Subject: A SCARA arm of our own

Hello,

We build small assembly cells and sell them through dealers. We now want our own table-mounted, four-axis SCARA robot arm for picking, placing and lightly pressing small parts, about 1,000 a year.

It needs 600 mm reach and 200 mm stroke, with the shaft's end coming down to within 50 mm of the table. Most loads are under 2 kg, the heaviest is 6 kg, and it must briefly push down with 350 N. Work lies up to 120° either side of straight ahead at full reach, and in the front half as near as 200 mm to the first joint's axis. We want 4 m/s at full reach, 1 m/s up and down, and 1,800°/s at the tool, which must turn 300° either way. It should return to a point within ±0.02 mm.

Our tables have four M8 threads on a 150 mm square, and two 6 mm dowels 160 mm apart on its centreline. Our tools clamp on a 20 mm round shaft end and need a 12 mm passage through it. The controller has its own cabinet, and feeds 220 V motors of 800 W in all. Users need two 6 mm and two 4 mm air lines at 0.6 MPa, and fifteen signal lines, at the moving end.

The cells stand indoors and dry. No grease may reach the work. In a power cut the arm must not drop its load, and an operator must be able to free the shaft by hand. It must remember its position when off, also while whatever keeps that memory is being renewed.

One fitter lifts it on to the table, so 25 kg at most. Dealers must be able to replace the moving leads on site with hand tools.

We have machining, sheet-metal and assembly shops. Our regular suppliers cover forging, casting of several kinds, plastics and rubber, extrusion, pressing, springs, electronics, heat treatment and finishing.

Regards,
Head of product

# The design

## What the work asks of the joints

- **Push:** 350 N at 600 mm tilts the shoulder with 210 N m, and at the 250 mm outer link the elbow with 88 N m.
- **Table bolts:** tilting about the foot's rear edge, 350 × 685 / (2 × 165) = about 730 N on each front M8.
- **Swing:** with 6 kg and estimated link masses, the shoulder's inertia is 6.8 × 0.6² + 7 × 0.45² + 4 × 0.2² = about 4 kg m².
- **Hanging load:** 6 kg and the shaft, 6.8 × 9.81 = 67 N.

## Choosing the layout

| Choice | Taken | Alternative | Why the alternative loses |
|---|---|---|---|
| Links | 350 + 250 mm | 300 + 300 mm | Folds closer, but the payload's inertia at the elbow is (300/250)² = 1.44 times as great |
| Shoulder and elbow gears | Strain wave, 80:1 | Planetary, 3 arcmin | 3 arcmin at 600 mm is 0.5 mm of play |
| Lift and roll | One shaft with screw and spline grooves | Separate screw beside a splined shaft | At 50 mm offset, 350 N puts 17.5 N m on a carriage |
| Leads to the head | Conduit over the arm | Through the joints | The motors stand on the joint axes and fill them |

The 250 mm outer link holds the drives in a row: the shaft, the lift motor 74 mm behind it, the roll drive at 157 mm and the elbow motor at 250 mm.

## Shoulder and elbow

The 800 W divides into 400, 200, 100 and 100 W.

| Axis | Rated output | Peak | Speed |
|---|---|---|---|
| Shoulder | 1.27 × 80 × 0.75 = 76 N m | 137 N m | 315°/s |
| Elbow | 0.64 × 80 × 0.75 = 38 N m | 74 N m | 375°/s |

The reducers, not the motors, cap both peaks, so the drives must limit current. With 6 kg the shoulder accelerates at 137 / 4 = 34 rad/s² and reaches full speed in 0.16 s.

Each reducer's crossed roller bearing carries the arm beyond it, so no second bearing is fitted, provided that its rating for the tilting moment is confirmed. A lip seal on each wave generator's hub and O-rings at the bolted faces keep the grease in; the reducers are bought with sealed bearings, as it would otherwise seep out between their rings. An end washer closes the hub's keyway, which would otherwise lead grease past the lip.

M8 screw heads stop the shoulder at 135° and the elbow at 154.5°, just beyond the working ranges of 133° and 153°. They end a push by hand. A runaway shoulder carries ½ × 4 × 5.5² = 60 J, besides what rotor and wave generator store at 80 times its speed, and would damage them. Both joints therefore need buffered stops that catch the loaded arm at full speed; these have yet to be sized, and may cost a few degrees of travel. The shoulder can spare 13° before it loses its 120°, the elbow 7° before it loses the 146° that work at 200 mm needs.

## One shaft, two nuts

The shaft is 20 mm with a 14 mm bore and 20 mm lead. The spline nut in the frame's nose guides and turns it; the ball nut on a housing above lifts it. Two nuts that both located the shaft would fight, so the ball nut floats 0.2 mm each way until the shaft, stroked end to end, has centred it.

For 350 N the ball nut needs 350 × 0.020 / 2π / 0.86 = 1.3 N m. A 100 W servo peaks at 0.96 N m, so direct drive fails. A 20:36 belt brings this to 0.72 N m, and 1.1 m/s then takes 5,940 of the motor's 6,000 rpm.

Roll uses a 5:1 planetary head and an 18:54 belt: 0.32 × 15 × 0.92 = 4.4 N m rated, 13 N m peak. The belt divides the head's 3 arcmin to 1 at the tool.

Turning the spline nut alone would screw the shaft up or down, so the lift motor follows every roll. For the same reason a hanging load turns both nuts, and both small motors have brakes. A button on the head releases them, through the controller's 24 V. In a power cut controller and drives are dead, so a relay in the cabinet drops out and switches button and brakes over to a 24 V battery of 1.2 Ah, which has its own charger. The button then feeds the brakes through a second relay, and the operator's other hand must bear the load.

Clamped collars with rubber bumpers limit the shaft to 237 mm, of which the controller uses 200. The upper collar lands on a thrust bearing; against the bare turning pulley it could screw itself tight.

## Castings, sheet and mouldings

| Pieces | Material | Process |
|---|---|---|
| Base, inner link, outer frame | Aluminium A356 | Gravity die casting, T6, milled, painted |
| J1 and J2 flanges, guard, four pulleys | 6061-T6 | Turned; pulley teeth milled |
| Nut housing | 6061-T6 | Extruded channel, sawn and milled |
| Connector panel, battery cover, bottom plate, clip post, user panel | Steel DC01 | Laser; post bent |
| Motor plates | Steel S235 | Laser, bent |
| Panel bracket, tie plate, joint caps | 5052-H32 | Laser; bracket bent |
| Cover | PC-ABS | Injection moulding |
| Link end caps, band, shaft ring | ABS | Injection moulding |
| Stop collars | Stainless 303 | Turned, slit |
| End washers | 11SMnPb30 | Turned |
| Bumpers, panel gasket | NBR, foam | Die-cut |
| Battery board | FR4 | Etched, assembled |

At 1,000 a year, casting gives the hollow base and ribbed links without milling them from solid. It asks for draft and rounded pockets, and for a sand core in the base. T6 is needed under the reducer screws: an M3 at 3.6 kN on 14.7 mm² of head presses with 245 MPa, and the shoulder's M4, tightened alike, with 6.3 kN / 22.6 mm² = 279 MPa. What the T6 casting bears under a head must be confirmed with the foundry.

With the elbow bent square, the outer link twists the inner one. Its 4 mm ribs therefore run diagonally under a 6 mm deck. Estimated stiffness is 74,000 N m/rad, so by this twist alone 6 kg lowers the tool by 59 × 0.25² / 74,000 = 0.05 mm; the tilt of the reducer bearings adds to it. The whole is to be tested.

The cover is 2.5 mm thick with 2° draft. The band holds its lip, and its roof floats on a gasket, so the cover's height is not forced by two seats.

## Leads over a folding elbow

The shoulder motor's leads stay in the base. Those to the head rise through a conduit of 23 mm bore with a free swivel at each end. The 15.2 mm bundle fills (15.2 / 23)² = 44% and can slide.

The head swivel turns up to 170° with 170 mm of bundle between fitting and clip, or 1,000° a metre. So the bundle has thin screened strands and single wires, no thick cable. The 6 mm hoses cannot take that locally and rely on sliding.

Two lithium cells each feed all four encoders. They are changed one at a time, so the counts survive.

## Building and servicing it

1. Build the shoulder drive on its flange and lower it into the base; add inner link and elbow reducer.
2. Add the outer frame, elbow drive, spline nut and roll drive; draw the roll belt taut with its jack screw.
3. Add housing, shaft and ball nut; stroke, then tighten. Add the lift drive and draw its belt taut in the same way.
4. Fit bracket, panel and harness.
5. Fit the cover, thread the conduit, close the rear panels and clamp the collars.
6. Zero shoulder, elbow and roll with a 3 mm gauge pin, and the lift with a gauge block.

The harness has plugs at both ends; its base housings go on after threading. The roll belt encircles the shaft below the nut housing, so changing it means removing shaft and housing.

## Check against the brief

| Target | Verdict |
|---|---|
| 600 mm reach, 200 mm stroke | Met by the joints; that the folded bellows leaves the full stroke is to be checked |
| Shaft end within 50 mm of table | Met: 27 mm |
| 6 kg payload | Drives sized for it; duty to be tested |
| 350 N push | Motor suffices; reducer ratings for 210 and 88 N m to be confirmed, then tested |
| ±120° at full reach | Met: ±133° |
| Work at 200 mm | Joints allow 171 mm; conduit clearance to be tested |
| 4 m/s | Met: 5.5 × 0.6 + 6.5 × 0.25 = 4.9 m/s |
| 1 m/s lift, 1,800°/s roll | Each met alone: 1.1 m/s, 2,000°/s; both targets together need 5,940 of the lift motor's 6,000 rpm, to be tested |
| Tool turns 300° | Met: ±360° |
| ±0.02 mm | To be tested |
| Table, shaft end, passage | Met but for the dowels' fit: 150 mm square, 20 mm, 14 mm; the dowel holes are 160 mm apart, but drawn at 6.00 mm, and must be given a slip fit |
| 220 V, 800 W | Met |
| Air and signal lines | Fitted; ratings of hoses and unions for 0.6 MPa to be confirmed, hose life to be tested |
| No grease on the work | Shoulder and elbow sealed; missed at the shaft, which runs greased and bare through an open hole in the guard; a bellows must enclose it from guard to lower collar, let it turn and come off for zeroing, with the ball grooves and the slit that lead on through the collar shut; at the top of the stroke only 10 mm and the 3 mm bumper part the two, so it must fold up round the guard; to be tested, also above the cover |
| Load held, hand release | Brakes hold the load, to be tested; hand release met, in a power cut by the cabinet's battery: the brakes take 2 × 0.3 = 0.6 A, so even half of its 1.2 Ah lasts an hour; to be tried on the first arm |
| Position kept | Two cells, changed one at a time; to be tested |
| 25 kg | Estimated 20 to 23 kg; weigh the first arm |
| Leads replaced on site | Plugs at both ends; unplugging cuts the battery supply to three encoders, so elbow, lift and roll must be zeroed again; to be tried by a dealer |

Weak spots that stay open:

- The controller bars the shoulder beyond 60° with the elbow beyond 140° to the same side, where the shaft's upper collar, and further round the head, would meet the conduit. A sagging conduit may widen that corner; a slow trial must set the limits, and leave the shoulder the 46° that front-half work at 200 mm needs there.
- At the lower mechanical stop the bare shaft end is level with the table, so a tool touches first. The upper collar must be clamped lower by as much as the tool projects.
- The 6 mm hoses twist by about 245° a metre if they slide as intended. They need a life test before release, and more free length at the head if they fail it.
- The base's thick shoulder may hold shrinkage pores; the first castings need an X-ray, and the shoulder a deeper core if it shows any.

The model that follows still has the plain screw stops, the bare shaft and the tight dowel holes. All three must be put right before it is released.

design.py (build123d, millimetres) builds the pieces and their assembly, and ends with product, the parts list, where each made piece names the folder of its shop programs. Its other words: bodies: what moves as one, the first standing still; joins: how the copies of a body hold; joints: a tree, each at 0 in the pose drawn; stops: copies that meet at the end of a range; couples: gears, screws, belts and cables; order: each copy with the way it comes from, and how far; show: about six seconds of the product at work; stands: false if it is held, hung or bolted down; mounted: what a wall, door or bench holds; part_of: the larger machine; yearly: how many are made in a year; spec: the ratings, loads, sizes and flows of such a product; drives: what moves each axis; tools: tool points with their payload; unit: two parts of one bought reducer or screw; harnesses: wires and cables with their ends, holds and runs, cut to length. Part 1 of 3:

FILE: design.py
"""Four-axis SCARA arm: 600 mm reach, 200 mm stroke, 6 kg. J1 stands on the origin and the arm points along -x."""
from functools import cache
from math import acos, asin, atan2, cos, degrees, hypot, pi, radians, sin, sqrt, tan
from types import SimpleNamespace as Sizes

from build123d import *


# ---------------------------------------------------------------- axes
INNER_LENGTH, OUTER_LENGTH = 350, 250
J1_RANGE, J2_RANGE, J4_RANGE = 133, 153, 360
STROKE, OVERRUN = 200, 10  # the controller's stroke, and how far below the upper bumper it starts

# ---------------------------------------------------------------- screws and fits
PITCH = {2.5: 0.45, 3: 0.5, 4: 0.7, 5: 0.8, 6: 1, 8: 1.25}
CLEAR = {2.5: 2.9, 3: 3.4, 4: 4.5, 5: 5.5, 6: 6.6, 8: 9}
COUNTERBORE = {3: 6, 4: 7.5, 5: 9.5}
CAP_HEAD = {3: (5.5, 2.5), 4: (7, 3), 5: (8.5, 4), 6: (10, 5), 8: (13, 6)}  # ISO 4762: head, key
BUTTON_HEAD = {2.5: (4.7, 1.4, 1.5), 3: (5.7, 1.65, 2), 4: (7.6, 2.2, 2.5)}  # ISO 7380: head, height, key
SINK_D = 6.72  # ISO 10642 M3
WASHER_M4, WASHER_M8, RING_LUG_T = (4.3, 9, 0.8), (8.4, 16, 1.6), 0.8  # ISO 7089: bore, outside, thickness
CLINCH, CLINCH_SHANK, STANDOFF_D = {3: (4.2, 6.3, 1.5), 4: (5.4, 7.9, 2)}, 0.9, 4.2  # self-clinching nuts: hole, body, height
NUT_M4 = (4, 7, 3.2)  # ISO 4032: thread, flats, height
LOCK_WASHER_D, LOCK_WASHER_T = 8, 0.9  # toothed, and captive under each earth nut
PLAY, LEAD_IN = 0.03, 0.5  # off the diameter of every spigot; chamfer of every seat
CAST_DRAFT, DRILL_POINT = 2, 0.3
PIN_D, PIN_LENGTH, PIN_DEPTH, DOWEL_SLIP = 4, 12, 7, 4.02  # ISO 2338 dowels between the pieces

# ---------------------------------------------------------------- origins
# A gauge pin in two reamed holes zeroes each of J1, J2 and J4; J3 is then zeroed with a gauge block between guard and lower collar.
ORIGIN_D, ORIGIN_R, MARK_D, MARK_DEPTH = 3, 63, 3, 2
ORIGIN_DEPTH, ORIGIN_GUIDE, ROLL_ORIGIN_R = 6, 14, 37


def polar(r, angle):
    return r * cos(radians(angle)), r * sin(radians(angle))


def circle_of(d, count, start=0):
    return [polar(d / 2, start + k * 360 / count) for k in range(count)]


def both_sides(*points):
    return [(x, side * y) for x, y in points for side in (-1, 1)]


def shifted(points, dx, dy=0):
    return [(x + dx, y + dy, *rest) for x, y, *rest in points]


def slope(angle):
    return tan(radians(angle))


# ---------------------------------------------------------------- bought drives
KEY_5 = Sizes(side=5, length=20, start=8, in_shaft=3, in_hub=2.3)  # DIN 6885 A
KEY_4 = Sizes(side=4, length=20, start=11, in_shaft=2.5, in_hub=1.8)
KEY_3 = Sizes(side=3, length=18, start=4, in_shaft=1.8, in_hub=1.4)
FRAME_60 = Sizes(side=60, flange=8, pilot=50, pilot_h=3, holes=circle_of(70, 4, 45), screw=5, shaft=14, key=KEY_5, reach=30, shoulder=4, rotor=30, encoder=25)
FRAME_40 = Sizes(side=40, flange=5, pilot=30, pilot_h=2.5, holes=circle_of(46, 2, 45), screw=4, shaft=8, key=KEY_3, reach=25, shoulder=3, rotor=18, encoder=22)
J1_STATOR, J2_STATOR, SMALL_STATOR, BRAKE_LENGTH = 106, 80, 58, 32
SOCKET_H, SOCKET_Y, SOCKET_BACK = 7, 6, 11
SIZE_25 = Sizes(spline_d=85, spline_t=10, teeth_d=63.5, race_d=89, outer_d=110, length=34, hat=3.5, screw=4, inner=circle_of(77, 16, 11.25), outer=circle_of(102, 16, 11.25), rings=(67, 90), motor=14)
SIZE_20 = Sizes(spline_d=70, spline_t=8.5, teeth_d=51, race_d=72, outer_d=90, length=28.5, hat=3, screw=3, inner=circle_of(62, 16, 11.25), outer=circle_of(84, 12, 15), rings=(53, 74), motor=22)
WAVE_RATIO, WAVE_HUB, FLEX_WALL, RING_THREAD, CORD, GROOVE_DEPTH = 80, 22, 0.6, 10, 1.5, 1.2
SEAL_D, SEAL_T, SEAL_BACK = 35, 7, 26  # DIN 3760 22 x 35 x 7
END_WASHER_D, END_WASHER_T, HUB_PROUD = WAVE_HUB, 3, 0.5  # the washer shuts the hub's keyway against the grease
GEARHEAD = Sizes(ratio=5, length=45, side=42, flange_d=56, flange_t=9, adapter=14, shaft=12, key=KEY_4, reach=32, shoulder=6, port=9, holes=circle_of(46, 4))
NUT_BODY, NUT_FLANGE, NUT_FLANGE_T, NUT_HOLES = 48, 64, 6, circle_of(56, 6, 30)
BALL_NUT = Sizes(d=39.5, length=45, top=14, body=20, holes=circle_of(31, 4, 45))
SPLINE_NUT = Sizes(d=36, length=59, top=17, body=37, holes=circle_of(30, 4, 45))

# ---------------------------------------------------------------- base
FOOT, FOOT_X, FOOT_T, FOOT_R = 180, -5, 15, 12
RELIEF_W, RELIEF_H, PAD, PAD_STEP = 94, 3, 29, 0.6
BOLT_SQUARE, DOWEL_D = 150, 6
TABLE_BOLT = 30  # its length
FOOT_HOLES = both_sides((FOOT_X - BOLT_SQUARE / 2, BOLT_SQUARE / 2), (FOOT_X + BOLT_SQUARE / 2, BOLT_SQUARE / 2))
FOOT_DOWELS, FOOT_NOTCH = both_sides((FOOT_X, 80)), 2.5
FOOT_EARTH = Sizes(at=[(-75, FOOT_T / 2)], x=FOOT_X + FOOT / 2 - 1, seat=10, thread=6.5)  # the cell's earth lead goes under this screw, on a bare spot face
BODY_R, BODY_REAR, BODY_REAR_Y, BODY_DRAFT = 72, 124, 57, 0.6
SHOULDER_Z, SHOULDER_SLOPE, BODY_EDGE = 199, 10, 2.5
NECK_D, NECK_Z = 132, 233
BASE_WALL, BASE_FLOOR, REAR_WALL, CEILING_Z, CEILING_X = 6, 11, 8, 169, 86
NECK_BORE, NECK_LAND = 100, 12
WINDOW_W, WINDOW_Z = 86, (14, 166)
CLIP = Sizes(bore=14, r=9.5, reach=15, width=12, tail=1.6)  # cushioned P-clip whose liner squeezes the bundle
CLIP_POST = Sizes(t=3, width=18, height=84, foot=30, x=77, clip=76, screws=[(11, 0), (23, 0)])
HATCH_X, HATCH_L, HATCH_W = 10, 96, 74
HATCH_SCREWS = both_sides((HATCH_X - 35, 41.5), (HATCH_X + 35, 41.5))
FLANGE_SCREWS = circle_of(120, 12, 15)
FLANGE_DOWEL = (59, 0)  # clocks the flange with its stop sector
GLAND_X, GLAND_SEAT, GLAND_SINK, GLAND_H, GLAND_RING = 103, 36, 1, 40, 9  # square to the shoulder, so that the conduit leans away from the link
PG21, PG21_PITCH, FITTING_BORE = 28.3, 1.588, 23
CONDUIT_D, CONDUIT_BORE, CONDUIT_LENGTH = 28.5, 23, 738  # corrugated polyamide, nominal width 23
EYE_X, EYE_Y, EYE_MOUTH, EYE_DEPTH = 78, 46, (12, 1.5), 16
EYE_SEAT = (21, 0.3)  # skimmed for the 20 mm collar of a DIN 580 M8 eye
FLANGE_T, FLANGE_SPIGOT, SPLINE_RECESS = 13, 9, 8
SECTOR_R, SECTOR_ANGLE = 57.5, 39
SECTOR_H = 11  # meets 7 of the 8 mm of the stop screw's head
PANEL_T, PANEL_W, PANEL_Z, LID_Z = 3, 106, (4, 101), (102, 173)  # connector panel and battery cover
PANEL_SCREWS, LID_SCREWS = ([(side * 48.5, z) for z in rows for side in (-1, 1)] for rows in ((22, 88), (114, 158)))
HAN_Z, HAN_CUTOUT, HAN_H, HAN_TAIL = 52, (35, 66), 32, 10  # size 10B bulkhead housing
HAN_SCREWS = [(y, HAN_Z + z) for y in (-16, 16) for z in (-41.5, 41.5)]
NUT_POCKET = (10, 6)  # in the base, behind the connector's lower screws
REAR_UNIONS = {6: [(-34, 28), (-34, 46)], 4: [(-34, 63), (-34, 79)]}
REAR_DSUB, REAR_STUDS = (34, 36), [(27, 93), (36, 80)]
PLATE_T, PLATE_L, PLATE_W = 1, 106, 92
BOARD_Z, BOARD_L, BOARD_W, BOARD_T, STANDOFF = 133.5, 80, 60, 1.6, 6
CELLS_X, HOLDER_PEGS = (-30, 30), [(-6, -23.2), (6, 23.2)]  # two upright AA holders, one on each side of the harness
BOARD_HOLES = both_sides((-16, 25), (16, 25))

# ---------------------------------------------------------------- inner link
LINK_Z, LINK_H, LINK_FLAT, LINK_BEVEL, LINK_BULGE = 258, 46, 59, (4, 3), 67
LINK_END, SEAM_X, STUB_X, STUB_R = 14, 27, 12, 60  # beyond each axis: centre of the round end, seam, centre of the casting's end
CAP_D, CAP_GAP, CAP_T, CAP_SCREWS = 115, 0.6, 3, circle_of(104, 2)
END_CAP_WALL = 2.5
END_CAP_GAP = 0.5  # the open seam takes up the casting's tolerance and the cap's growth with heat
# An end cap hangs on a spigot in the link's end, and two tongues are screwed into recesses of the underside
SPIGOT = Sizes(d=8, wall=1.4, z=34, tip=63, hole=8.2, depth=10)
TONGUE = Sizes(r=5.5, recess=6, seat=4, draft=0.5, thread=7, screws=both_sides((60, 26)))
LINK_DECK, STOP_DECK, LINK_WALL_Y, LINK_RIB = 6, 18, 56, 4
LINK_HUB, LINK_BAY, ORIGIN_BOSS, STOP_BOSS, SPARE_BOSS = 62, 35, 5, 9, 7  # radii, and the first pocket from each axis
J1_DISH, J2_DISH = (84, 22), (68, 14)  # diameter and depth of the cast recesses under the caps
J1_HEAD_DEPTH, J2_HEAD_DEPTH = 8, 11
J1_STRIKER_R, SPARE_DEPTH = 63, 12
J2_STOP_R, J2_STOP_ANGLE, STOP_SEAT, STOP_SINK = 71, 15, 15, 1
J2_STOPS = both_sides(polar(J2_STOP_R, J2_STOP_ANGLE))
SPARE_STOPS = both_sides((90, 29), (101, 35))  # each pair takes an accessory stop block, which reaches in to the striker's circle

# ---------------------------------------------------------------- outer link; x from J2, z from the frame's underside
FRAME_Z, FRAME_H, FRAME_R, NOSE_X, TAIL_X = 312, 36, 60, -247, 8
HUB_D, HUB_H, HUB_RECESS = 114, 6.5, 2.5
FRAME_WALL, FRAME_FLOOR, J2_SEAT, J2_BORE, NOSE_SEAT, NOSE_BOSS = 7, 5, 8, 52, 9, 68
J2_FLANGE_D, J2_FLANGE_T, J2_SPIGOT = 102, 10, 7
SPIGOT_RING, SPIGOT_GROOVE = 49, (-4.5, -2.5)  # O-ring that shuts the grease room
J2_FLANGE_SCREWS = both_sides((-41, 16), (41, 16))
LEDGE_X, LEDGE_Y, JACK_POCKET, ELBOW_FLOOR_X = (-193, -122, -63), (37, 29.5), (-65, -53, 20, 48), -76.5
STRIKER_RIB = (13, 13)  # width and top of the rib that carries the striker
NOSE_MARK_Z, HUB_MARK_Z = 30, -3.5
HOUSING_SCREWS, HOUSING_DOWELS = both_sides((64, 41), (96, 41)), both_sides((80, 41))  # from the shaft
HOUSING_H, HOUSING_Y, HOUSING_LEG, HOUSING_TOP, HAUNCH = 84, 45, 8, 10, 9
HOUSING_FOOT, HOUSING_REAR, HOUSING_RAKE, HOUSING_NOSE, MOTOR_BAY = 55, 103, 52, 38, (49, 23)
BALL_NUT_HOLE = NUT_BODY + 0.4  # the ball nut floats in it until the shaft has centred it on the spline nut
TIE_PLATE = Sizes(t=2, y=(1, 15, 46), z=(3, 19, 66), screws=[(41, 18), (41, 54)], thread=8, ties=[(8.5, 11), (24, 58)], slot=(2, 5), bar=4)  # behind the nut housing
GUARD_D, GUARD_H, GUARD_FLOOR, GUARD_HOLE, GUARD_EDGE, GUARD_SCREW_Z = 55, 36, 2, 23, 2.5, 11
BAND_H, BAND_SCREW_R = 6, 56.5
BAND_SCREWS = both_sides(*shifted([polar(BAND_SCREW_R, 97)], NOSE_X), (-54, BAND_SCREW_R), *shifted([polar(BAND_SCREW_R, 18)], TAIL_X))
BAND_SLOT = 1  # the holes at nose and tail are this much longer than wide, for the moulding's shrinkage; the middle pair places the band
GATE_POCKET = Sizes(at=((NOSE_X + TAIL_X) / 2, FRAME_R), d=12, depth=0.6)  # in the frame's rim, for the vestige of the band's gate

# ---------------------------------------------------------------- cover; z from its rim
COVER_R, COVER_H, COVER_DRAFT, CROWN_R = 52.5, 189, 2, 38
COVER_WALL, COVER_FILLET, LIP, LIP_H = 2.5, 1.5, 1.3, 2.5
ROOF = Sizes(knee=(-127, 144), rise=10, step=60, top=COVER_H, hollow=30, crest=12)
EAVES = Sizes(knee=(-126, 136), rise=12, step=60, top=182, hollow=32, crest=10)
TURRET_R, TURRET_Z, TURRET_BORE = 31, 143, 50
RING_D, RING_H, RING_BORE, RING_SKIRT = 64, 7, 45, 3
OPENING_X, OPENING_Y = (-71, 31), 29
COVER_SCREWS = both_sides((-76, 30), (36, 14))
# The band alone sets the cover's height. Its roof rides on four pegs of the user panel, on a gasket that takes up 0.5 either way
COVER_PEG, PEG_HOLE, GASKET_T, GASKET_GAP, GASKET_HOLE = 8, 4.8, 3, 2, 4
USER_PANEL_X, USER_PANEL_Y, USER_PANEL_R = -82, 36.5, 3
HEAD_UNIONS = {6: both_sides((-61, 7.5)), 4: both_sides((-61, 21.5))}
HEAD_DSUB, BUTTON, BUTTON_D, SWIVEL_X = (-46.5, 13), (-38, -15), 16, 4  # the socket lies across: elbow and conduit pass a side-entry hood that stands 40 high
SWIVEL_H, ELBOW_RISE, ELBOW_ANGLE, ELBOW_LENGTH = 12, 7, 45, 35
ELBOW_BEND, MOUTH_R = 28, 2  # the elbow's bore is swept, and the inner mouths of both swivels are rounded
UNION = {6: Sizes(thread=10, hexagon=12), 4: Sizes(thread=8, hexagon=10)}
UNION_PITCH, UNION_TAIL, UNION_HEAD = 0.75, 11, 8
DSUB_REAR, DSUB_CUTOUT, DSUB_SCREWS, DSUB_TAIL = (19.3, 10.7), (20, 11.4), (-12.5, 12.5), 13  # D-sub shell size E, IEC 60807
JACK_POST = Sizes(flats=4.75, height=5, stud=5, thread=2.85, pitch=0.635)  # 4-40 UNC, for the plug's thumbscrews
DSUB_PINS = [(2.29 * (k - 2) + 0.57 * (-1) ** row, 1.98 * (row - 1)) for row in range(3) for k in range(5)]
BUTTON_TAIL = 22
BRACKET = Sizes(t=2, web=34.5, side=34.5, half=27, foot=18, foot_y=50, top_y=19, flare=(12, 24), web_from=30, web_below=10)  # a channel round the J2 motor
BRACKET_FEET, BRACKET_HEADS, BRACKET_STUD = both_sides((-12, 45), (12, 45)), both_sides((-22, 24), (22, 24)), (-13, 165)
LOCK_NUT_ROOM = 44  # both tabs are cut back, so that the swivel's lock nut passes at any angle
HEAD_CLIP, DRIVER_HOLE = (-18, 134), 10  # the clip hangs low and level, as far from the swivel as the motor allows

# ---------------------------------------------------------------- shaft
SHAFT_D, SHAFT_BORE, SHAFT_LENGTH, SHAFT_Z, SHAFT_LEAD, HELIX_FROM, HELIX_TURNS = 20, 14, 510, 127, 20, 125, 18
COLLAR_D, COLLAR_H, COLLAR_UP, COLLAR_SLIT, COLLAR_SCREW_X, COLLAR_SEAT, COLLAR_TURN = 40, 15, 21, 1.5, 14.5, 6.5, -25
BALL_ROWS = [p for start in (10, 50) for p in circle_of(SHAFT_D + 1.6, 3, start)]
BUMPER_T = 3
BUMPER_BORE = SHAFT_D - 0.8  # it is stretched over the shaft and pushed against its collar

# ---------------------------------------------------------------- belt drives, HTD 5M
BELT_PITCH, PITCH_LINE, BELT_BACK, FLANK = 5, 0.57, 1.7, 7
TOOTH = Sizes(depth=2.06, r=1.49, blend=0.43)
GROOVE = Sizes(depth=2.1, r=1.51, blend=0.48)  # the close groove of positioning drives: 0.02 a flank
RIM_T, RIM_OVER, PULLEY_HUB, PULLEY_HOLE = 1.5, 2.5, 7.5, 21
LIFT = Sizes(small=20, large=36, belt=290, width=10, face=12, run_out=0, motor=FRAME_40, hub=22, nut=BALL_NUT, seat=2)
ROLL = Sizes(small=18, large=54, belt=500, width=15, face=16, run_out=1, motor=GEARHEAD, hub=25, nut=SPLINE_NUT, seat=8)
ROLL_RELIEF = (68, 3)
# The upper collar lands on a thrust bearing in the lift pulley's hub, so that it cannot screw itself tight against the turning nut.
STOP_HUB, THRUST, THRUST_SEAT = (50, 42.5), Sizes(bore=25, d=42, height=11), 37  # ISO 104, 51105
THRUST_SEAT_D, THRUST_SCREW_Z = THRUST.d + 0.05, THRUST_SEAT + 2.5  # a slip fit with two set screws: it lifts out by hand and frees the pulley's screws
MOTOR_PLATE_T, MOTOR_PLATE_X, MOTOR_PLATE_Y, SLOT_TRAVEL = 4, 29, 45, 4
PLATE_SLOTS = both_sides((-16, 35), (16, 35))
TAB_X, TAB_W, TAB_DROP, JACK_Y, JACK_DROP = 37, 11, 18, 39.5, 11


def pitch_r(teeth):
    return teeth * BELT_PITCH / (2 * pi)


def tip_r(teeth):
    return round(pitch_r(teeth) - PITCH_LINE, 2)


def groove_centres(teeth):
    return circle_of(2 * (tip_r(teeth) - GROOVE.depth + GROOVE.r), teeth)


def run_out_d(teeth):
    return round(2 * (tip_r(teeth) - GROOVE.depth) - 0.4, 1)


def groove_flank(teeth):
    """Half of the groove on +x, outward: its centre, its floor, both ends of the flank, the centre and the end of the tip radius."""
    tip, (dx, dy) = tip_r(teeth), polar(1, FLANK)
    centre = tip - GROOVE.depth + GROOVE.r
    (x0, y0), (x1, y1) = shifted([polar(r, 90 + FLANK) for r in (GROOVE.r, GROOVE.r + GROOVE.blend)], centre)
    flank = sqrt((tip - GROOVE.blend) ** 2 - (y1 * dx - x1 * dy) ** 2) - x1 * dx - y1 * dy
    start, blend = shifted([(x0, y0), (x1, y1)], flank * dx, flank * dy)
    return [(centre, 0), (centre - GROOVE.r, 0), (x0, y0), start, blend, polar(tip, degrees(atan2(blend[1], blend[0])))]


def key_top(motor):
    return motor.shaft / 2 - motor.key.in_shaft + motor.key.side


def centres(drive):
    """The centre distance at which the belt is taut."""
    spans = drive.belt - (drive.small + drive.large) * BELT_PITCH / 2
    return (spans + sqrt(spans ** 2 - 8 * (pitch_r(drive.large) - pitch_r(drive.small)) ** 2)) / 4


# ---------------------------------------------------------------- places that follow
J2_X, SHAFT_X = -INNER_LENGTH, -INNER_LENGTH - OUTER_LENGTH
J1_SPLINE_Z, J2_SPLINE_Z = NECK_Z + FLANGE_T - SPLINE_RECESS, FRAME_Z - HUB_H + HUB_RECESS
J1_POCKET, J2_POCKET = J1_SPLINE_Z + SIZE_25.length - LINK_Z, J2_SPLINE_Z - SIZE_20.length - LINK_Z  # their floors, above the link's underside
RIM_Z = FRAME_Z + FRAME_H
USER_PANEL_Z = RIM_Z + COVER_H - COVER_WALL - GASKET_GAP - PANEL_T
BRACKET_Z = FRAME_Z + J2_SEAT + J2_FLANGE_T
BRACKET_H = USER_PANEL_Z - BRACKET_Z
CLIP_POST_SCREWS = shifted(CLIP_POST.screws, CLIP_POST.x, CLIP.reach)
LINK_ORIGINS, FRAME_ORIGINS = [(-ORIGIN_R, 0), (J2_X + ORIGIN_R, 0)], [(ORIGIN_R, 0), (ROLL_ORIGIN_R - OUTER_LENGTH, 0)]
SHOULDER = Plane((0, 0, SHOULDER_Z), x_dir=(1, 0, -slope(SHOULDER_SLOPE)), z_dir=(slope(SHOULDER_SLOPE), 0, 1))
GLAND_AT, *EYE_HOLES = [(x / cos(radians(SHOULDER_SLOPE)), y) for x, y in [(GLAND_X, 0), *both_sides((EYE_X, EYE_Y))]]  # along the shoulder
REAR_FACE, EARTH_FACE, HOUSING_BACK = (Plane.YZ.offset(x) for x in (BODY_REAR, FOOT_EARTH.x, HOUSING_REAR))
LINK_ENDS = [Pos(), Pos(J2_X, 0, 0) * Rot(0, 0, 180)]
UP = (Align.CENTER, Align.CENTER, Align.MIN)


# ================================================================ features
def outline(points, plane=Plane.XZ):
    """A closed sketch through corners (u, v) or (u, v, radius)."""
    with BuildSketch(plane) as sketch:
        Polygon(*[p[:2] for p in points], align=None)
        for u, v, radius in (p for p in points if len(p) == 3):
            fillet(sketch.vertices().sort_by_distance((u, v, 0))[0], radius)
    return sketch.sketch


def stadium(x0, x1, r, z=0):
    with BuildSketch(Plane.XY.offset(z)) as sketch:
        with Locations(((x0 + x1) / 2, 0)):
            SlotCenterToCenter(x1 - x0, 2 * r)
    return sketch.sketch


def oblong(u0, u1, v0, v1, r, plane=Plane.XY):
    with BuildSketch(plane) as sketch:
        with Locations(((u0 + u1) / 2, (v0 + v1) / 2)):
            RectangleRounded(u1 - u0, v1 - v0, r)
    return sketch.sketch


def hexagon(flats, z):
    with BuildSketch(Plane.XY.offset(z)) as sketch:
        RegularPolygon(flats / 2, 6, major_radius=False)
    return sketch.sketch


def boss(d, z0, z1, at=((0, 0),), plane=Plane.XY, mode=Mode.ADD):
    with Locations(*[plane * Pos(u, v, min(z0, z1)) for u, v in at]):
        Cylinder(d / 2, abs(z1 - z0), align=UP, mode=mode)


def holes(d, z0, z1, at=((0, 0),), plane=Plane.XY):
    boss(d, z0, z1, at, plane, Mode.SUBTRACT)


def seat(d, mouth, floor, x=0):
    """A bore with a lead-in chamfer at its mouth."""
    lead = LEAD_IN if floor > mouth else -LEAD_IN
    half = [(x, mouth), (x + d / 2 + LEAD_IN, mouth), (x + d / 2, mouth + lead), (x + d / 2, floor), (x, floor)]
    revolve(outline(half), Axis((x, 0, 0), (0, 0, 1)), mode=Mode.SUBTRACT)


def creases(part):
    """The edges at which two faces meet at an angle."""
    normals = {}
    for face in part.faces():
        for edge in face.edges():
            normals.setdefault(edge, []).append(face.normal_at(edge @ 0.5))
    return ShapeList(edge for edge, pair in normals.items() if pair[0].get_angle(pair[-1]) > 10)


def keyway(motor, z0, z1, play=0):
    """In a hub, toward +x."""
    with Locations((0, 0, z0)):
        Box(motor.shaft / 2 + motor.key.in_hub, motor.key.side + play, z1 - z0, align=(Align.MIN, Align.CENTER, Align.MIN), mode=Mode.SUBTRACT)


# ================================================================ base
def base_plan(z, inset, rear):
    """Round in front, with straight flanks that close in toward the rear face."""
    inset += (z - FOOT_T) * slope(BODY_DRAFT)
    r, y = BODY_R - inset, BODY_REAR_Y - inset
    tx, ty = polar(r, degrees(atan2(y, BODY_REAR) + acos(r / hypot(BODY_REAR, y))))
    y += (ty - y) * (BODY_REAR - rear) / (BODY_REAR - tx)
    with BuildSketch(Plane.XY.offset(z)) as sketch:
        with BuildLine():
            ThreePointArc((tx, ty), (-r, 0), (tx, -ty))
            Polyline((tx, -ty), (rear, -y), (rear, y), (tx, ty))
        make_face()
    return sketch.sketch


def base_skin(stock=0):
    """The outside of the base; stock is what the casting has on foot, neck and rear face."""
    lean = (NECK_Z - RELIEF_H) * slope(BODY_DRAFT) if stock else 0
    with BuildPart() as skin:
        loft([base_plan(RELIEF_H, 0, BODY_REAR + stock + lean), base_plan(NECK_Z, 0, BODY_REAR + stock)], ruled=True)
        split(bisect_by=SHOULDER, keep=Keep.BOTTOM)
        fillet(skin.faces().sort_by(Axis.Z)[-1].edges().sort_by(Axis.X)[:-1], BODY_EDGE)
        extrude(oblong(FOOT_X - FOOT / 2, FOOT_X + FOOT / 2, -FOOT / 2, FOOT / 2, FOOT_R, Plane.XY.offset(-stock)), FOOT_T + stock, taper=CAST_DRAFT)
        deck = skin.faces().filter_by(Plane.XY).filter_by_position(Axis.Z, FOOT_T - 0.1, FOOT_T + 0.1).edges()
        fillet([e for e in deck if abs((e @ 0.5).Y) < BODY_R and (e @ 0.5).X > -BODY_R - 1], 3)
        for x, y in FOOT_HOLES[:2]:
            corner = (FOOT_X - FOOT / 2, y * FOOT / BOLT_SQUARE)
            extrude(oblong(corner[0] - PAD, corner[0] + PAD, corner[1] - PAD, corner[1] + PAD, 5, Plane.XY.offset(FOOT_T)), -PAD_STEP, mode=Mode.SUBTRACT)
        with Locations(*[(x, y, FOOT_T - FOOT_NOTCH) for x, y in shifted(circle_of(FOOT - 1, 4)[1:], FOOT_X)]):
            Cone(0.6, FOOT_NOTCH, FOOT_NOTCH, align=UP, mode=Mode.SUBTRACT)  # centre marks
        root = NECK_D / 2 + (NECK_Z - CEILING_Z) * slope(BODY_DRAFT)
        revolve(outline([(0, CEILING_Z), (root, CEILING_Z), (NECK_D / 2, NECK_Z + stock), (0, NECK_Z + stock)]), Axis.Z)
    return skin.part


def base_room():
    """The cored inside of the base"""
    rear, roof = BODY_REAR - REAR_WALL, SHOULDER_Z - BASE_WALL - 1
    inner = NECK_D / 2 - BASE_WALL - 1
    with BuildPart() as room:
        loft([base_plan(BASE_FLOOR, BASE_WALL, rear), base_plan(NECK_Z, BASE_WALL, rear)], ruled=True)
        ceiling = [(-FOOT, 0), (FOOT, 0), (FOOT, CEILING_Z), (CEILING_X, CEILING_Z), (NECK_D / 2, roof - NECK_D / 2 * slope(SHOULDER_SLOPE)), (-FOOT, roof + FOOT * slope(SHOULDER_SLOPE))]
        extrude(outline(ceiling), FOOT, both=True, mode=Mode.INTERSECT)
        fillet(room.faces().sort_by(Axis.Z)[0].edges().sort_by(Axis.X)[:-1], 3)
        revolve(outline([(0, CEILING_Z), (inner, CEILING_Z), (inner, NECK_Z - NECK_LAND - 8), (NECK_BORE / 2 - 3, NECK_Z - NECK_LAND + 3), (0, NECK_Z - NECK_LAND + 3)]), Axis.Z)
    return room.part


def rear_window():
    return oblong(-WINDOW_W / 2, WINDOW_W / 2, *WINDOW_Z, 6, REAR_FACE.offset(-REAR_WALL - 1))


def hatch():
    return oblong(HATCH_X - HATCH_L / 2, HATCH_X + HATCH_L / 2, -HATCH_W / 2, HATCH_W / 2, 6, Plane.XY.offset(BASE_FLOOR + 1))


def make_base():
    skin, room = base_skin(), base_room()
    with BuildPart() as base:
        add(skin)
        add(room, mode=Mode.SUBTRACT)
        extrude(rear_window(), 2 * REAR_WALL, mode=Mode.SUBTRACT)
        extrude(hatch(), -FOOT_T, mode=Mode.SUBTRACT)
        Box(2 * FOOT, RELIEF_W, RELIEF_H, align=UP, mode=Mode.SUBTRACT)
        holes(CLEAR[8], 0, FOOT_T + 1, FOOT_HOLES)
        holes(DOWEL_D, 0, FOOT_T, FOOT_DOWELS)
        holes(3, RELIEF_H, BASE_FLOOR + 1, HATCH_SCREWS)
        seat(NECK_BORE, NECK_Z, NECK_Z - NECK_LAND - 2)
        holes(4, NECK_Z, NECK_Z - 10, FLANGE_SCREWS)
        holes(PIN_D, NECK_Z, NECK_Z - PIN_DEPTH, [FLANGE_DOWEL])
        holes(MARK_D, -NECK_D, MARK_DEPTH - NECK_D / 2, [(0, NECK_Z - NECK_LAND)], Plane.YZ)
        holes(GLAND_SEAT, -GLAND_SINK, 1, [GLAND_AT], SHOULDER)
        holes(PG21, -EYE_DEPTH, 0, [GLAND_AT], SHOULDER)  # PG21 conduit thread, DIN 40430
        for d, depth in (EYE_SEAT, EYE_MOUTH, (8, EYE_DEPTH)):  # M8 for lifting eyes, square to the shoulder
            holes(d, -depth, 1, EYE_HOLES, SHOULDER)
        holes(CLEAR[4], 0, BASE_FLOOR, CLIP_POST_SCREWS)
        holes(4, 0, -REAR_WALL - 1.5, PANEL_SCREWS + LID_SCREWS, REAR_FACE)
        holes(NUT_POCKET[0], 0, -NUT_POCKET[1], HAN_SCREWS[::2], REAR_FACE)
        holes(FOOT_EARTH.seat, 0, 2, FOOT_EARTH.at, EARTH_FACE)
        holes(4, 0, -FOOT_EARTH.thread, FOOT_EARTH.at, EARTH_FACE)
    return base.part


def j1_flange_outside():
    r, spigot, top, c = NECK_D / 2, (NECK_BORE - PLAY) / 2, FLANGE_T + SECTOR_H, LEAD_IN
    return [(spigot - c, -FLANGE_SPIGOT), (spigot, c - FLANGE_SPIGOT), (spigot, 0), (r - c, 0), (r, c), (r, top - c), (r - c, top)]


def motor_bore(face, way, through=SIZE_25.motor):
    """Pilot seat of a 60 mm servo, shoulder and lip seal seat, from the motor's face inward."""
    pilot, c, depth = FRAME_60.pilot / 2, LEAD_IN, SIZE_25.motor
    steps = [(pilot + c, 0), (pilot, c), (pilot, FRAME_60.pilot_h + c), (SEAL_BACK / 2, FRAME_60.pilot_h + c), (SEAL_BACK / 2, depth - SEAL_T), (SEAL_D / 2, depth - SEAL_T), (SEAL_D / 2, through - c), (SEAL_D / 2 + c, through)]
    return [(r, face + way * z) for r, z in steps]


def j1_flange_inside():
    r, c = SIZE_25.spline_d / 2, LEAD_IN
    return [*motor_bore(-FLANGE_SPIGOT, 1), (r, FLANGE_T - SPLINE_RECESS), (r, FLANGE_T - c), (r + c, FLANGE_T), (SECTOR_R, FLANGE_T), (SECTOR_R, FLANGE_T + SECTOR_H)]


def make_j1_flange():
    x, y = polar(NECK_D, 180 - SECTOR_ANGLE)
    with BuildPart() as flange:
        revolve(outline(j1_flange_outside() + j1_flange_inside()[::-1]), Axis.Z)
        extrude(outline([(0, 0), (x, -y), (NECK_D, -y), (NECK_D, y), (x, y)], Plane.XY.offset(FLANGE_T)), SECTOR_H, mode=Mode.SUBTRACT)  # leaves the stop sector
        holes(CLEAR[4], 0, FLANGE_T, FLANGE_SCREWS)
        holes(COUNTERBORE[4], FLANGE_T - 4.5, FLANGE_T + SECTOR_H, FLANGE_SCREWS)
        holes(CLEAR[4], -FLANGE_SPIGOT, FLANGE_T, SIZE_25.inner)
        holes(COUNTERBORE[4], -FLANGE_SPIGOT, 4.5 - FLANGE_SPIGOT, SIZE_25.inner)
        holes(5, -FLANGE_SPIGOT, 9.5 - FLANGE_SPIGOT, FRAME_60.holes)
        holes(DOWEL_SLIP, 0, PIN_DEPTH, [FLANGE_DOWEL])
        holes(ORIGIN_D, FLANGE_T + SECTOR_H - ORIGIN_DEPTH, FLANGE_T + SECTOR_H, LINK_ORIGINS[:1])
    return flange.part


def dsub_screws(at, turn=0):
    return shifted([polar(u, turn) for u in DSUB_SCREWS], *at)


def connector_panel_blank():
    with BuildSketch() as blank:
        with Locations((0, sum(PANEL_Z) / 2)):
            RectangleRounded(PANEL_W, PANEL_Z[1] - PANEL_Z[0], 4)
        with Locations((0, HAN_Z)):
            RectangleRounded(*HAN_CUTOUT, 2, mode=Mode.SUBTRACT)
        with Locations(REAR_DSUB):
            RectangleRounded(*DSUB_CUTOUT, 2, rotation=90, mode=Mode.SUBTRACT)
        with Locations(*PANEL_SCREWS, *HAN_SCREWS):
            Circle(CLEAR[4] / 2, mode=Mode.SUBTRACT)
        for hose, places in REAR_UNIONS.items():
            with Locations(*places):
                Circle(UNION[hose].thread / 2 + 0.15, mode=Mode.SUBTRACT)
    return blank.sketch


def make_connector_panel():
    with BuildPart() as panel:
        extrude(connector_panel_blank(), PANEL_T)
        holes(4, 0, PANEL_T, REAR_STUDS)
        holes(3, 0, PANEL_T, dsub_screws(REAR_DSUB, 90))
    return panel.part


def bottom_plate_blank():
    with BuildSketch() as blank:
        with Locations((HATCH_X, 0)):
            RectangleRounded(PLATE_L, PLATE_W, 5)
        with Locations(*HATCH_SCREWS):
            Circle(CLEAR[3] / 2, mode=Mode.SUBTRACT)
    return blank.sketch


def make_bottom_plate():
    with BuildPart() as plate:
        extrude(bottom_plate_blank(), PLATE_T)
    return plate.part


def battery_cover_blank():
    with BuildSketch() as blank:
        with Locations((0, sum(LID_Z) / 2)):
            RectangleRounded(PANEL_W, LID_Z[1] - LID_Z[0], 4)
        with Locations(*LID_SCREWS):
            Circle(CLEAR[4] / 2, mode=Mode.SUBTRACT)
    return blank.sketch


def make_battery_cover():
    """Brings the board out with it: cells and encoder plugs are handled in the open"""
    with BuildPart() as cover:
        extrude(battery_cover_blank(), PANEL_T)
        holes(STANDOFF_D, 0, PANEL_T, shifted(BOARD_HOLES, 0, BOARD_Z))
    return cover.part


def make_clip_post():
    """Stands on the floor of the base and carries the harness clip, well below the conduit's swivel"""
    p = CLIP_POST
    with BuildPart() as post:
        extrude(outline([(p.foot, 0), (p.foot, p.t), (0, p.t, p.t), (0, p.height), (-p.t, p.height), (-p.t, 0, 2 * p.t)]), p.width / 2, both=True)
        holes(4, 0, p.t, p.screws)
        holes(4, -p.t, 0, [(0, p.clip)], Plane.YZ)
    return post.part


def make_battery_board():
    with BuildPart() as board:
        Box(BOARD_L, BOARD_W, BOARD_T, align=UP)
        holes(3.2, 0, BOARD_T, BOARD_HOLES)
        holes(2.6, 0, BOARD_T, [peg for x in CELLS_X for peg in shifted(HOLDER_PEGS, x)])
    return board.part


# ================================================================ inner link
def link_section(plane, inset=0):
    """Half of the link's section: flat top and bottom, a bevel at each, and a bulged flank."""
    low, high, flat = inset, LINK_H - inset, LINK_FLAT - inset / 3
    y, z = LINK_FLAT + LINK_BEVEL[0] - 0.85 * inset, LINK_BEVEL[1] + 0.6 * inset
    with BuildSketch(plane) as sketch:
        with BuildLine():
            Polyline((y, z), (flat, low), (0, low), (0, high), (flat, high), (y, LINK_H - z))
            ThreePointArc((y, LINK_H - z), (LINK_BULGE - inset, LINK_H / 2), (y, z))
        make_face()
    return sketch.sketch


def link_end(inset=0):
    """The link's round end, centred a little beyond a joint axis on the origin."""
    with BuildPart() as end:
        revolve(link_section(Plane((LINK_END, 0, 0), x_dir=(0, -1, 0), z_dir=(-1, 0, 0)), inset), Axis((LINK_END, 0, 0), (0, 0, 1)), 180)
    return end.part


def end_cap_room(margin=1, gap=0):
    """All that lies beyond the seam and the casting's drafted stub."""
    crown = (LINK_H / 2 + margin) * slope(CAST_DRAFT)
    with BuildPart() as room:
        with Locations((SEAM_X + gap, 0, -margin)):
            Box(LINK_BULGE + margin, 3 * LINK_BULGE, LINK_H + 2 * margin, align=(Align.MIN, Align.CENTER, Align.MIN))
        stub = [(0, -margin), (STUB_R - crown, -margin), (STUB_R, LINK_H / 2), (STUB_R - crown, LINK_H + margin), (0, LINK_H + margin)]
        revolve(outline([(STUB_X - r - gap, z) for r, z in stub]), Axis((STUB_X, 0, 0), (0, 0, 1)), mode=Mode.SUBTRACT)
    return room.part


def link_skin():
    end, room, middle = link_end(), end_cap_room(), Plane.YZ.offset(J2_X / 2)
    with BuildPart() as skin:
        extrude(link_section(middle), LINK_END - J2_X / 2, dir=(1, 0, 0))
        mirror(about=Plane.XZ)
        add(end)
        add(room, mode=Mode.SUBTRACT)
        mirror(about=middle)
    return skin.part


def link_pockets():
    """The underside, whose ribs run diagonally so that they carry the link's torsion, and the dish under the elbow"""
    middle, y, gap, lean = J2_X / 2, LINK_WALL_Y, LINK_RIB / sqrt(2), slope(CAST_DRAFT)
    node, end = -middle - ORIGIN_R, -middle - LINK_BAY
    diamond = [(gap, 0, 7), (node / 2, gap - node / 2, 7), (node - gap, 0, 7), (node / 2, node / 2 - gap, 7)]
    wedge = [(0, gap, 7), (y - gap, y, 6), (gap - y, y, 6)]
    corner = [(node, gap, 5), (end, gap, 5), (end, y, 7), (node + gap - y, y, 6)]
    plans = [[(middle + sx * u, sy * v, r) for u, v, r in plan][::sx * sy] for plan, xs, ys in ((diamond, (-1, 1), (1,)), (wedge, (1,), (-1, 1)), (corner, (-1, 1), (-1, 1))) for sx in xs for sy in ys]
    stop_pad = [(STOP_BOSS, shifted(J2_STOPS, J2_X)), (2 * STOP_BOSS, LINK_ORIGINS[1:]), (SPARE_BOSS, shifted(SPARE_STOPS, J2_X))]
    bosses = [(LINK_HUB, 0, [(0, 0), (J2_X, 0)]), (ORIGIN_BOSS, 0, LINK_ORIGINS), *((r, LINK_H - STOP_DECK, places) for r, places in stop_pad)]
    with BuildPart() as pockets:
        for plan in plans:
            with BuildPart():
                pocket = extrude(outline(plan, Plane.XY), LINK_H - LINK_DECK, taper=CAST_DRAFT)
                fillet(pocket.faces().sort_by(Axis.Z)[-1].edges(), 3)
        for r, z, places in bosses:
            with Locations(*[(*at, z) for at in places]):
                Cone(r, r + LINK_H * lean, LINK_H, align=UP, mode=Mode.SUBTRACT)
        revolve(outline(shifted([(0, 0), (J2_DISH[0] / 2, 0), (J2_DISH[0] / 2 - 1, J2_DISH[1], 3), (0, J2_DISH[1])], J2_X)), Axis((J2_X, 0, 0), (0, 0, 1)))
    return pockets.part


def j1_dish():
    """The cast recess under the shoulder cap"""
    r, floor = J1_DISH[0] / 2, LINK_H - J1_DISH[1]
    with BuildPart() as dish:
        revolve(outline([(0, LINK_H), (r, LINK_H), (r - 1, floor, 3), (0, floor)]), Axis.Z)
    return dish.part


def make_inner_link():
    skin, pockets, dish = link_skin(), link_pockets(), j1_dish()
    with BuildPart() as link:
        add(skin)
        add([pockets, dish], mode=Mode.SUBTRACT)
        seat(SIZE_25.outer_d, 0, J1_POCKET)
        holes(CAP_D + CAP_GAP, LINK_H - CAP_T, LINK_H)
        holes(CLEAR[4], J1_POCKET, LINK_H, SIZE_25.outer)
        holes(COUNTERBORE[4], LINK_H - J1_HEAD_DEPTH, LINK_H, SIZE_25.outer)
        holes(3, LINK_H - 10, LINK_H, CAP_SCREWS)
        holes(8, 0, 22, [(J1_STRIKER_R, 0)])
        holes(ORIGIN_D, 0, LINK_H, LINK_ORIGINS)
        holes(CLEAR[3], ORIGIN_GUIDE, LINK_H, LINK_ORIGINS[:1])
        holes(CLEAR[3], 0, LINK_H - ORIGIN_GUIDE, LINK_ORIGINS[1:])
        seat(SIZE_20.outer_d, LINK_H, J2_POCKET, J2_X)
        holes(CAP_D + CAP_GAP, 0, CAP_T, [(J2_X, 0)])
        holes(CLEAR[3], 0, J2_POCKET, shifted(SIZE_20.outer, J2_X))
        holes(COUNTERBORE[3], 0, J2_HEAD_DEPTH, shifted(SIZE_20.outer, J2_X))
        holes(3, 0, 10, shifted(CAP_SCREWS, J2_X))
        holes(STOP_SEAT, LINK_H - STOP_SINK, LINK_H, shifted(J2_STOPS, J2_X))
        holes(8, LINK_H - STOP_DECK - 3, LINK_H, shifted(J2_STOPS, J2_X))
        holes(5, LINK_H - SPARE_DEPTH, LINK_H, shifted(SPARE_STOPS, J2_X))
        for end in LINK_ENDS:
            for x, y in TONGUE.screws:
                extrude(end * Pos(0, y) * stadium(x, STUB_X + STUB_R, TONGUE.recess), TONGUE.seat, mode=Mode.SUBTRACT)
            holes(3, TONGUE.seat, TONGUE.seat + TONGUE.thread, TONGUE.screws, end)
            floor = end * Plane.YZ.offset(STUB_X + STUB_R - SPIGOT.depth).location * Pos(0, SPIGOT.z)
            holes(SPIGOT.hole, 0, SPIGOT.depth + 1, plane=floor)
            with Locations(floor * Rot(180, 0, 0)):
                Cone(SPIGOT.hole / 2, 0, DRILL_POINT * SPIGOT.hole, align=UP, mode=Mode.SUBTRACT)
    return link.part


def end_cap_form(inset):
    """The round end, with top and bottom falling away toward the tip."""
    end, fall = link_end(inset), LINK_BULGE * slope(1)
    low, high = inset + 0.1, LINK_H - inset - 0.1
    with BuildPart() as form:
        add(end)
        extrude(outline([(LINK_END, low), (LINK_END + LINK_BULGE + 1, low + fall), (LINK_END + LINK_BULGE + 1, high - fall), (LINK_END, high)]), 2 * LINK_BULGE, both=True, mode=Mode.INTERSECT)
    return form.part


def end_cap_fixings():
    """The hollow spigot and the two tongues; they grow out of the cap's wall"""
    root, r, c = LINK_END + LINK_BULGE, SPIGOT.d / 2, LEAD_IN
    lean, bore, wall = (root - SPIGOT.tip) * slope(1), r - SPIGOT.wall, end_cap_form(END_CAP_WALL / 8)
    with BuildPart() as fixings:
        tube = [(SPIGOT.tip, bore), (root, bore - lean), (root, r + lean / 2), (SPIGOT.tip + c, r - lean / 2), (SPIGOT.tip, r - c)]
        revolve(outline(shifted(tube, 0, SPIGOT.z)), Axis((0, 0, SPIGOT.z), (1, 0, 0)))
        for x, y in TONGUE.screws:
            tip, half, low = x - TONGUE.r, TONGUE.r, TONGUE.seat - END_CAP_WALL
            plan = [(tip, -half, half - c), (root, -half - c), (root, half + c), (tip, half, half - c)]
            thin, thick = ((u - x - CLEAR[3]) * slope(TONGUE.draft) for u in (tip, root))
            with BuildPart():
                extrude(outline(shifted(plan, 0, y), Plane.XY), 2 * TONGUE.seat)
                extrude(outline([(tip, low - thin), (root, low - thick), (root, TONGUE.seat + thick), (tip, TONGUE.seat + thin)]), LINK_BULGE, both=True, mode=Mode.INTERSECT)
        add(wall, mode=Mode.INTERSECT)
    return fixings.part


def make_link_end_cap():
    outside, inside, room, fixings = end_cap_form(0), end_cap_form(END_CAP_WALL), end_cap_room(gap=END_CAP_GAP), end_cap_fixings()
    with BuildPart() as cap:
        add(outside)
        add(inside, mode=Mode.SUBTRACT)
        add(room, mode=Mode.INTERSECT)
        add(fixings)
        holes(CLEAR[3], 0, TONGUE.seat, TONGUE.screws)
    return cap.part


def make_joint_cap():
    with BuildPart() as cap:
        boss(CAP_D, 0, CAP_T)
        with Locations(*[(x, y, CAP_T) for x, y in CAP_SCREWS]):
            CounterSinkHole(CLEAR[3] / 2, SINK_D / 2, counter_sink_angle=90)
    return cap.part


# ================================================================ outer link
def frame_skin(stock=0):
    hub = [(0, 0), (HUB_D / 2, 0), (HUB_D / 2 - (HUB_H + stock) * slope(CAST_DRAFT), -HUB_H - stock), (0, -HUB_H - stock)]
    with BuildPart() as skin:
        loft([stadium(NOSE_X, TAIL_X, FRAME_R - (FRAME_H - z) * slope(1), z) for z in (0, FRAME_H + stock)], ruled=True)
        fillet(skin.faces().sort_by(Axis.Z)[0].edges(), 1.5)
        revolve(outline(hub), Axis.Z)
    return skin.part

def frame_room(stock=0):
    """The tray inside the frame, less the ledges for the drives and the seats at nose and elbow"""
    top, (x0, x1, x2), (y0, y1) = FRAME_H + stock, LEDGE_X, LEDGE_Y
    with BuildSketch(Plane.XY.offset(top)) as tray:
        with Locations(((TAIL_X + NOSE_X) / 2, 0)):
            SlotCenterToCenter(TAIL_X - NOSE_X, 2 * (FRAME_R - FRAME_WALL))
        for a, b, y in ((x0, x1, y0), (x1, x2, y1)):
            with Locations(*both_sides(((a + b) / 2, FRAME_R))):
                Rectangle(b - a, 2 * (FRAME_R - y), mode=Mode.SUBTRACT)
        fillet(tray.vertices().filter_by_position(Axis.X, x0 - 1, x2 + 1), 3.5)
    with BuildPart() as room:
        extrude(tray.sketch, FRAME_FLOOR - top, taper=1.5)
        fillet(room.faces().sort_by(Axis.Z)[0].edges(), 2)
        with Locations((-OUTER_LENGTH, 0, FRAME_FLOOR)):
            Cone(NOSE_BOSS / 2 + 2, (NOSE_BOSS - stock) / 2, NOSE_SEAT + stock - FRAME_FLOOR, align=UP, mode=Mode.SUBTRACT)
        extrude(outline([(ELBOW_FLOOR_X - 2, FRAME_FLOOR), (ELBOW_FLOOR_X, J2_SEAT + 1), (HUB_D, J2_SEAT + 1), (HUB_D, FRAME_FLOOR)]), FRAME_R, both=True, mode=Mode.SUBTRACT)
        half, crest = STRIKER_RIB[0] / 2, STRIKER_RIB[1]
        extrude(outline(shifted([(-half - 0.5, FRAME_FLOOR), (half + 0.5, FRAME_FLOOR), (half, crest), (-half, crest)], -J2_STOP_R)), FRAME_R, both=True, mode=Mode.SUBTRACT)
    return room.part


def roll_plate_screws():
    return shifted(PLATE_SLOTS, centres(ROLL) - OUTER_LENGTH)


def make_outer_frame():
    skin, room = frame_skin(), frame_room()
    with BuildPart() as frame:
        add(skin)
        add(room, mode=Mode.SUBTRACT)
        seat(SIZE_20.spline_d, -HUB_H, HUB_RECESS - HUB_H)
        holes(J2_FLANGE_D + 1, J2_SEAT, J2_SEAT + 2)
        seat(J2_BORE, J2_SEAT, -HUB_H)
        holes(CLEAR[3], -HUB_H, J2_SEAT, SIZE_20.inner)
        holes(COUNTERBORE[3], J2_SEAT - 3.5, J2_SEAT, SIZE_20.inner)
        holes(5, J2_SEAT - 9, J2_SEAT, J2_FLANGE_SCREWS)
        holes(STOP_SEAT, 0, STOP_SINK, [(-J2_STOP_R, 0)])
        holes(8, 0, STRIKER_RIB[1], [(-J2_STOP_R, 0)])
        holes(ORIGIN_D, 0, ORIGIN_DEPTH + 1, FRAME_ORIGINS)
        holes(MARK_D, NOSE_X - FRAME_R, NOSE_X - FRAME_R + MARK_DEPTH, [(0, NOSE_MARK_Z)], Plane.YZ)
        holes(MARK_D, HUB_D / 2, HUB_D / 2 - MARK_DEPTH, [(0, HUB_MARK_Z)], Plane.XZ)
        seat(NUT_BODY, NOSE_SEAT, 0, -OUTER_LENGTH)
        holes(4, 0, NOSE_SEAT, shifted(NUT_HOLES, -OUTER_LENGTH))
        holes(CLEAR[4], 0, FRAME_H, shifted(HOUSING_SCREWS, -OUTER_LENGTH))
        holes(COUNTERBORE[4], 0, 4.5, shifted(HOUSING_SCREWS, -OUTER_LENGTH))
        holes(PIN_D, FRAME_H - PIN_DEPTH, FRAME_H, shifted(HOUSING_DOWELS, -OUTER_LENGTH))
        holes(4, FRAME_H - 10, FRAME_H, roll_plate_screws())
        holes(2.5, FRAME_H - 7, FRAME_H, BAND_SCREWS)
        holes(GATE_POCKET.d, FRAME_H - GATE_POCKET.depth, FRAME_H, [GATE_POCKET.at])
        extrude(oblong(*JACK_POCKET, 5, Plane.XY.offset(FRAME_H)), -TAB_DROP, mode=Mode.SUBTRACT)  # the jack screw bears here
    return frame.part


def roof_line(line, inset):
    """The cover from the side: a gentle rise from the nose, a steep step, a flat top."""
    (x, z), top = line.knee, line.top - inset
    dx, dz = polar(inset / cos(radians(line.step - line.rise) / 2), (line.rise + line.step) / 2 - 90)
    x, z, front, rear = x + dx, z + dz, -OUTER_LENGTH - FRAME_R, TAIL_X + FRAME_R
    return outline([(front, -10), (rear, -10), (rear, top), (x + (top - z) / slope(line.step), top, line.crest - inset), (x, z, line.hollow + inset), (front, z - (x - front) * slope(line.rise))])


def cover_form(inset):
    """Drafted walls up to the eaves, a bevel from there to the roof, and the turret round the shaft."""
    with BuildPart() as walls:
        loft([stadium(NOSE_X, TAIL_X, COVER_R - inset - z * slope(COVER_DRAFT), z) for z in (-inset, COVER_H)], ruled=True)
        extrude(roof_line(EAVES, 0.45 * inset), FRAME_R, both=True, mode=Mode.INTERSECT)
    with BuildPart() as crown:
        extrude(stadium(NOSE_X, TAIL_X, CROWN_R - 0.45 * inset), COVER_H + 1)
        extrude(roof_line(ROOF, inset), FRAME_R, both=True, mode=Mode.INTERSECT)
    lid, roof = ([f for f in p.faces() if f.normal_at().Z > 0.3] for p in (walls, crown))
    eaves, ridge = ([e for f in faces for e in f.edges() if e.bounding_box().size.X > 0.1] for faces in (lid, roof))
    bevel = []
    for low, high in zip(*(sorted(edges, key=lambda e: (round((e @ 0.5).Y / COVER_R), (e @ 0.5).X)) for edges in (eaves, ridge))):
        along = (low @ 1 - low @ 0).dot(high @ 1 - high @ 0) > 0
        bevel.append(Face.make_surface_from_curves(low, high if along else high.reversed()))
    hull = Solid(Shell([f for f in walls.faces() if f not in lid] + bevel + roof)).fix()
    root = 112 - inset
    with BuildPart() as form:
        add(hull)
        with Locations((-OUTER_LENGTH, 0, root)):
            Cone(TURRET_R - inset + (TURRET_Z - root) * slope(COVER_DRAFT), TURRET_R - inset, TURRET_Z - inset - root, align=UP)
    return form.part


def cover_outside():
    form = cover_form(0)
    with BuildPart() as outside:
        add(form)
        turret = outside.faces().sort_by_distance((TURRET_R - OUTER_LENGTH, 0, TURRET_Z - COVER_WALL))[0]
        fillet(turret.edges().sort_by(SortBy.LENGTH)[-1], COVER_FILLET)  # its root
        extrude(stadium(NOSE_X, TAIL_X, COVER_R + LIP), LIP_H, taper=COVER_DRAFT)  # the band holds this lip down
    return outside.part


def cover_inside():
    """The room under the cover, with every crease of eaves, roof and turret rounded"""
    form = cover_form(COVER_WALL)
    with BuildPart() as inside:
        add(form)
        fillet(creases(inside.part).filter_by_position(Axis.Z, 0, COVER_H), COVER_FILLET)
    return inside.part


def cover_openings():
    with BuildPart() as openings:
        boss(TURRET_BORE, TURRET_Z - COVER_WALL, TURRET_Z, [(-OUTER_LENGTH, 0)])
        extrude(oblong(*OPENING_X, -OPENING_Y, OPENING_Y, 5, Plane.XY.offset(COVER_H)), -COVER_WALL)
        boss(PEG_HOLE, COVER_H - COVER_WALL, COVER_H, COVER_SCREWS)
    return openings.part


def make_cover():
    outside, inside, openings = cover_outside(), cover_inside(), cover_openings()
    with BuildPart() as cover:
        add(outside)
        add(inside, mode=Mode.SUBTRACT)
        add(openings, mode=Mode.SUBTRACT)
    return cover.part


def band_outside():
    with BuildPart() as band:
        extrude(stadium(NOSE_X, TAIL_X, FRAME_R), BAND_H, taper=COVER_DRAFT)
        fillet(band.faces().sort_by(Axis.Z)[-1].edges(), 1)
        r = CLEAR[2.5] / 2
        with Locations(*BAND_SCREWS[2:4]):
            Cone(r, r + 0.1, BAND_H, align=UP, mode=Mode.SUBTRACT)
        for x, y in BAND_SCREWS[:2] + BAND_SCREWS[4:]:
            loft([Pos(x, y) * stadium(-BAND_SLOT / 2, BAND_SLOT / 2, half, z) for half, z in ((r, 0), (r + 0.1, BAND_H))], ruled=True, mode=Mode.SUBTRACT)
    return band.part


def band_room():
    """The opening for the cover, and a rebate over its lip with a pad at each screw"""
    pad = BAND_SCREW_R - COVER_R - LIP - 0.2
    with BuildPart() as room:
        extrude(stadium(NOSE_X, TAIL_X, COVER_R + 0.2), BAND_H, taper=COVER_DRAFT)
        extrude(stadium(NOSE_X, TAIL_X, FRAME_R - 3), LIP_H, taper=COVER_DRAFT)
        boss(2 * pad, 0, LIP_H, BAND_SCREWS, mode=Mode.SUBTRACT)
    return room.part


def make_band():
    outside, room = band_outside(), band_room()
    with BuildPart() as band:
        add(outside)
        add(room, mode=Mode.SUBTRACT)
    return band.part


def make_shaft_ring():
    r, bore, skirt = RING_D / 2, RING_BORE / 2, TURRET_BORE / 2 - 0.1
    groove = [(skirt, 0), (skirt + 0.2, RING_H - 2.4, 0.8), (r - 3.5, RING_H - 2.4, 0.8), (r - 2.6, 0)]  # cored out from below
    with BuildPart() as ring:
        revolve(outline([(bore, -RING_SKIRT), (skirt - 0.6, -RING_SKIRT), (skirt - 0.05, 1 - RING_SKIRT), *groove, (r, 0), (r - 0.2, RING_H - 3, 1), (r - 3, RING_H, 1), (bore + 0.3, RING_H, 0.8)]), Axis.Z)
    return ring.part


def guard_outside():
    return [(GUARD_D / 2, 0, GUARD_EDGE), (GUARD_D / 2, GUARD_H)]


def guard_inside():
    return [(NUT_BODY / 2 + LEAD_IN, GUARD_H), (NUT_BODY / 2, GUARD_H - LEAD_IN), (NUT_BODY / 2, GUARD_FLOOR), (GUARD_HOLE / 2, GUARD_FLOOR), (GUARD_HOLE / 2, 0)]


def make_guard():
    with BuildPart() as guard:
        revolve(outline(guard_outside() + guard_inside()), Axis.Z)
        holes(3, -GUARD_D, GUARD_D, [(0, GUARD_SCREW_Z)], Plane.YZ)
    return guard.part


def make_stop_collar():
    screw = [(COLLAR_SCREW_X, COLLAR_H / 2)]
    with BuildPart() as collar:
        boss(COLLAR_D, 0, COLLAR_H)
        holes(SHAFT_D, 0, COLLAR_H)
        chamfer(collar.edges().filter_by(GeomType.CIRCLE), LEAD_IN)
        Box(COLLAR_D, COLLAR_SLIT, COLLAR_H, align=(Align.MIN, Align.CENTER, Align.MIN), mode=Mode.SUBTRACT)
        holes(4, -COLLAR_D, 0, screw, Plane.XZ)
        holes(CLEAR[4], 0, COLLAR_D, screw, Plane.XZ)
        holes(10, COLLAR_SEAT, COLLAR_D, screw, Plane.XZ)
    return collar.part


def make_bumper():
    with BuildPart() as bumper:
        boss(COLLAR_D - 1, 0, BUMPER_T)
        holes(BUMPER_BORE, 0, BUMPER_T)
    return bumper.part


# ================================================================ under the cover
def j2_flange_outside():
    r, spigot, c = J2_FLANGE_D / 2, (J2_BORE - PLAY) / 2, LEAD_IN
    return [(spigot - c, -J2_SPIGOT), (spigot, c - J2_SPIGOT), (spigot, 0), (r - c, 0), (r, c), (r, J2_FLANGE_T - c), (r - c, J2_FLANGE_T)]
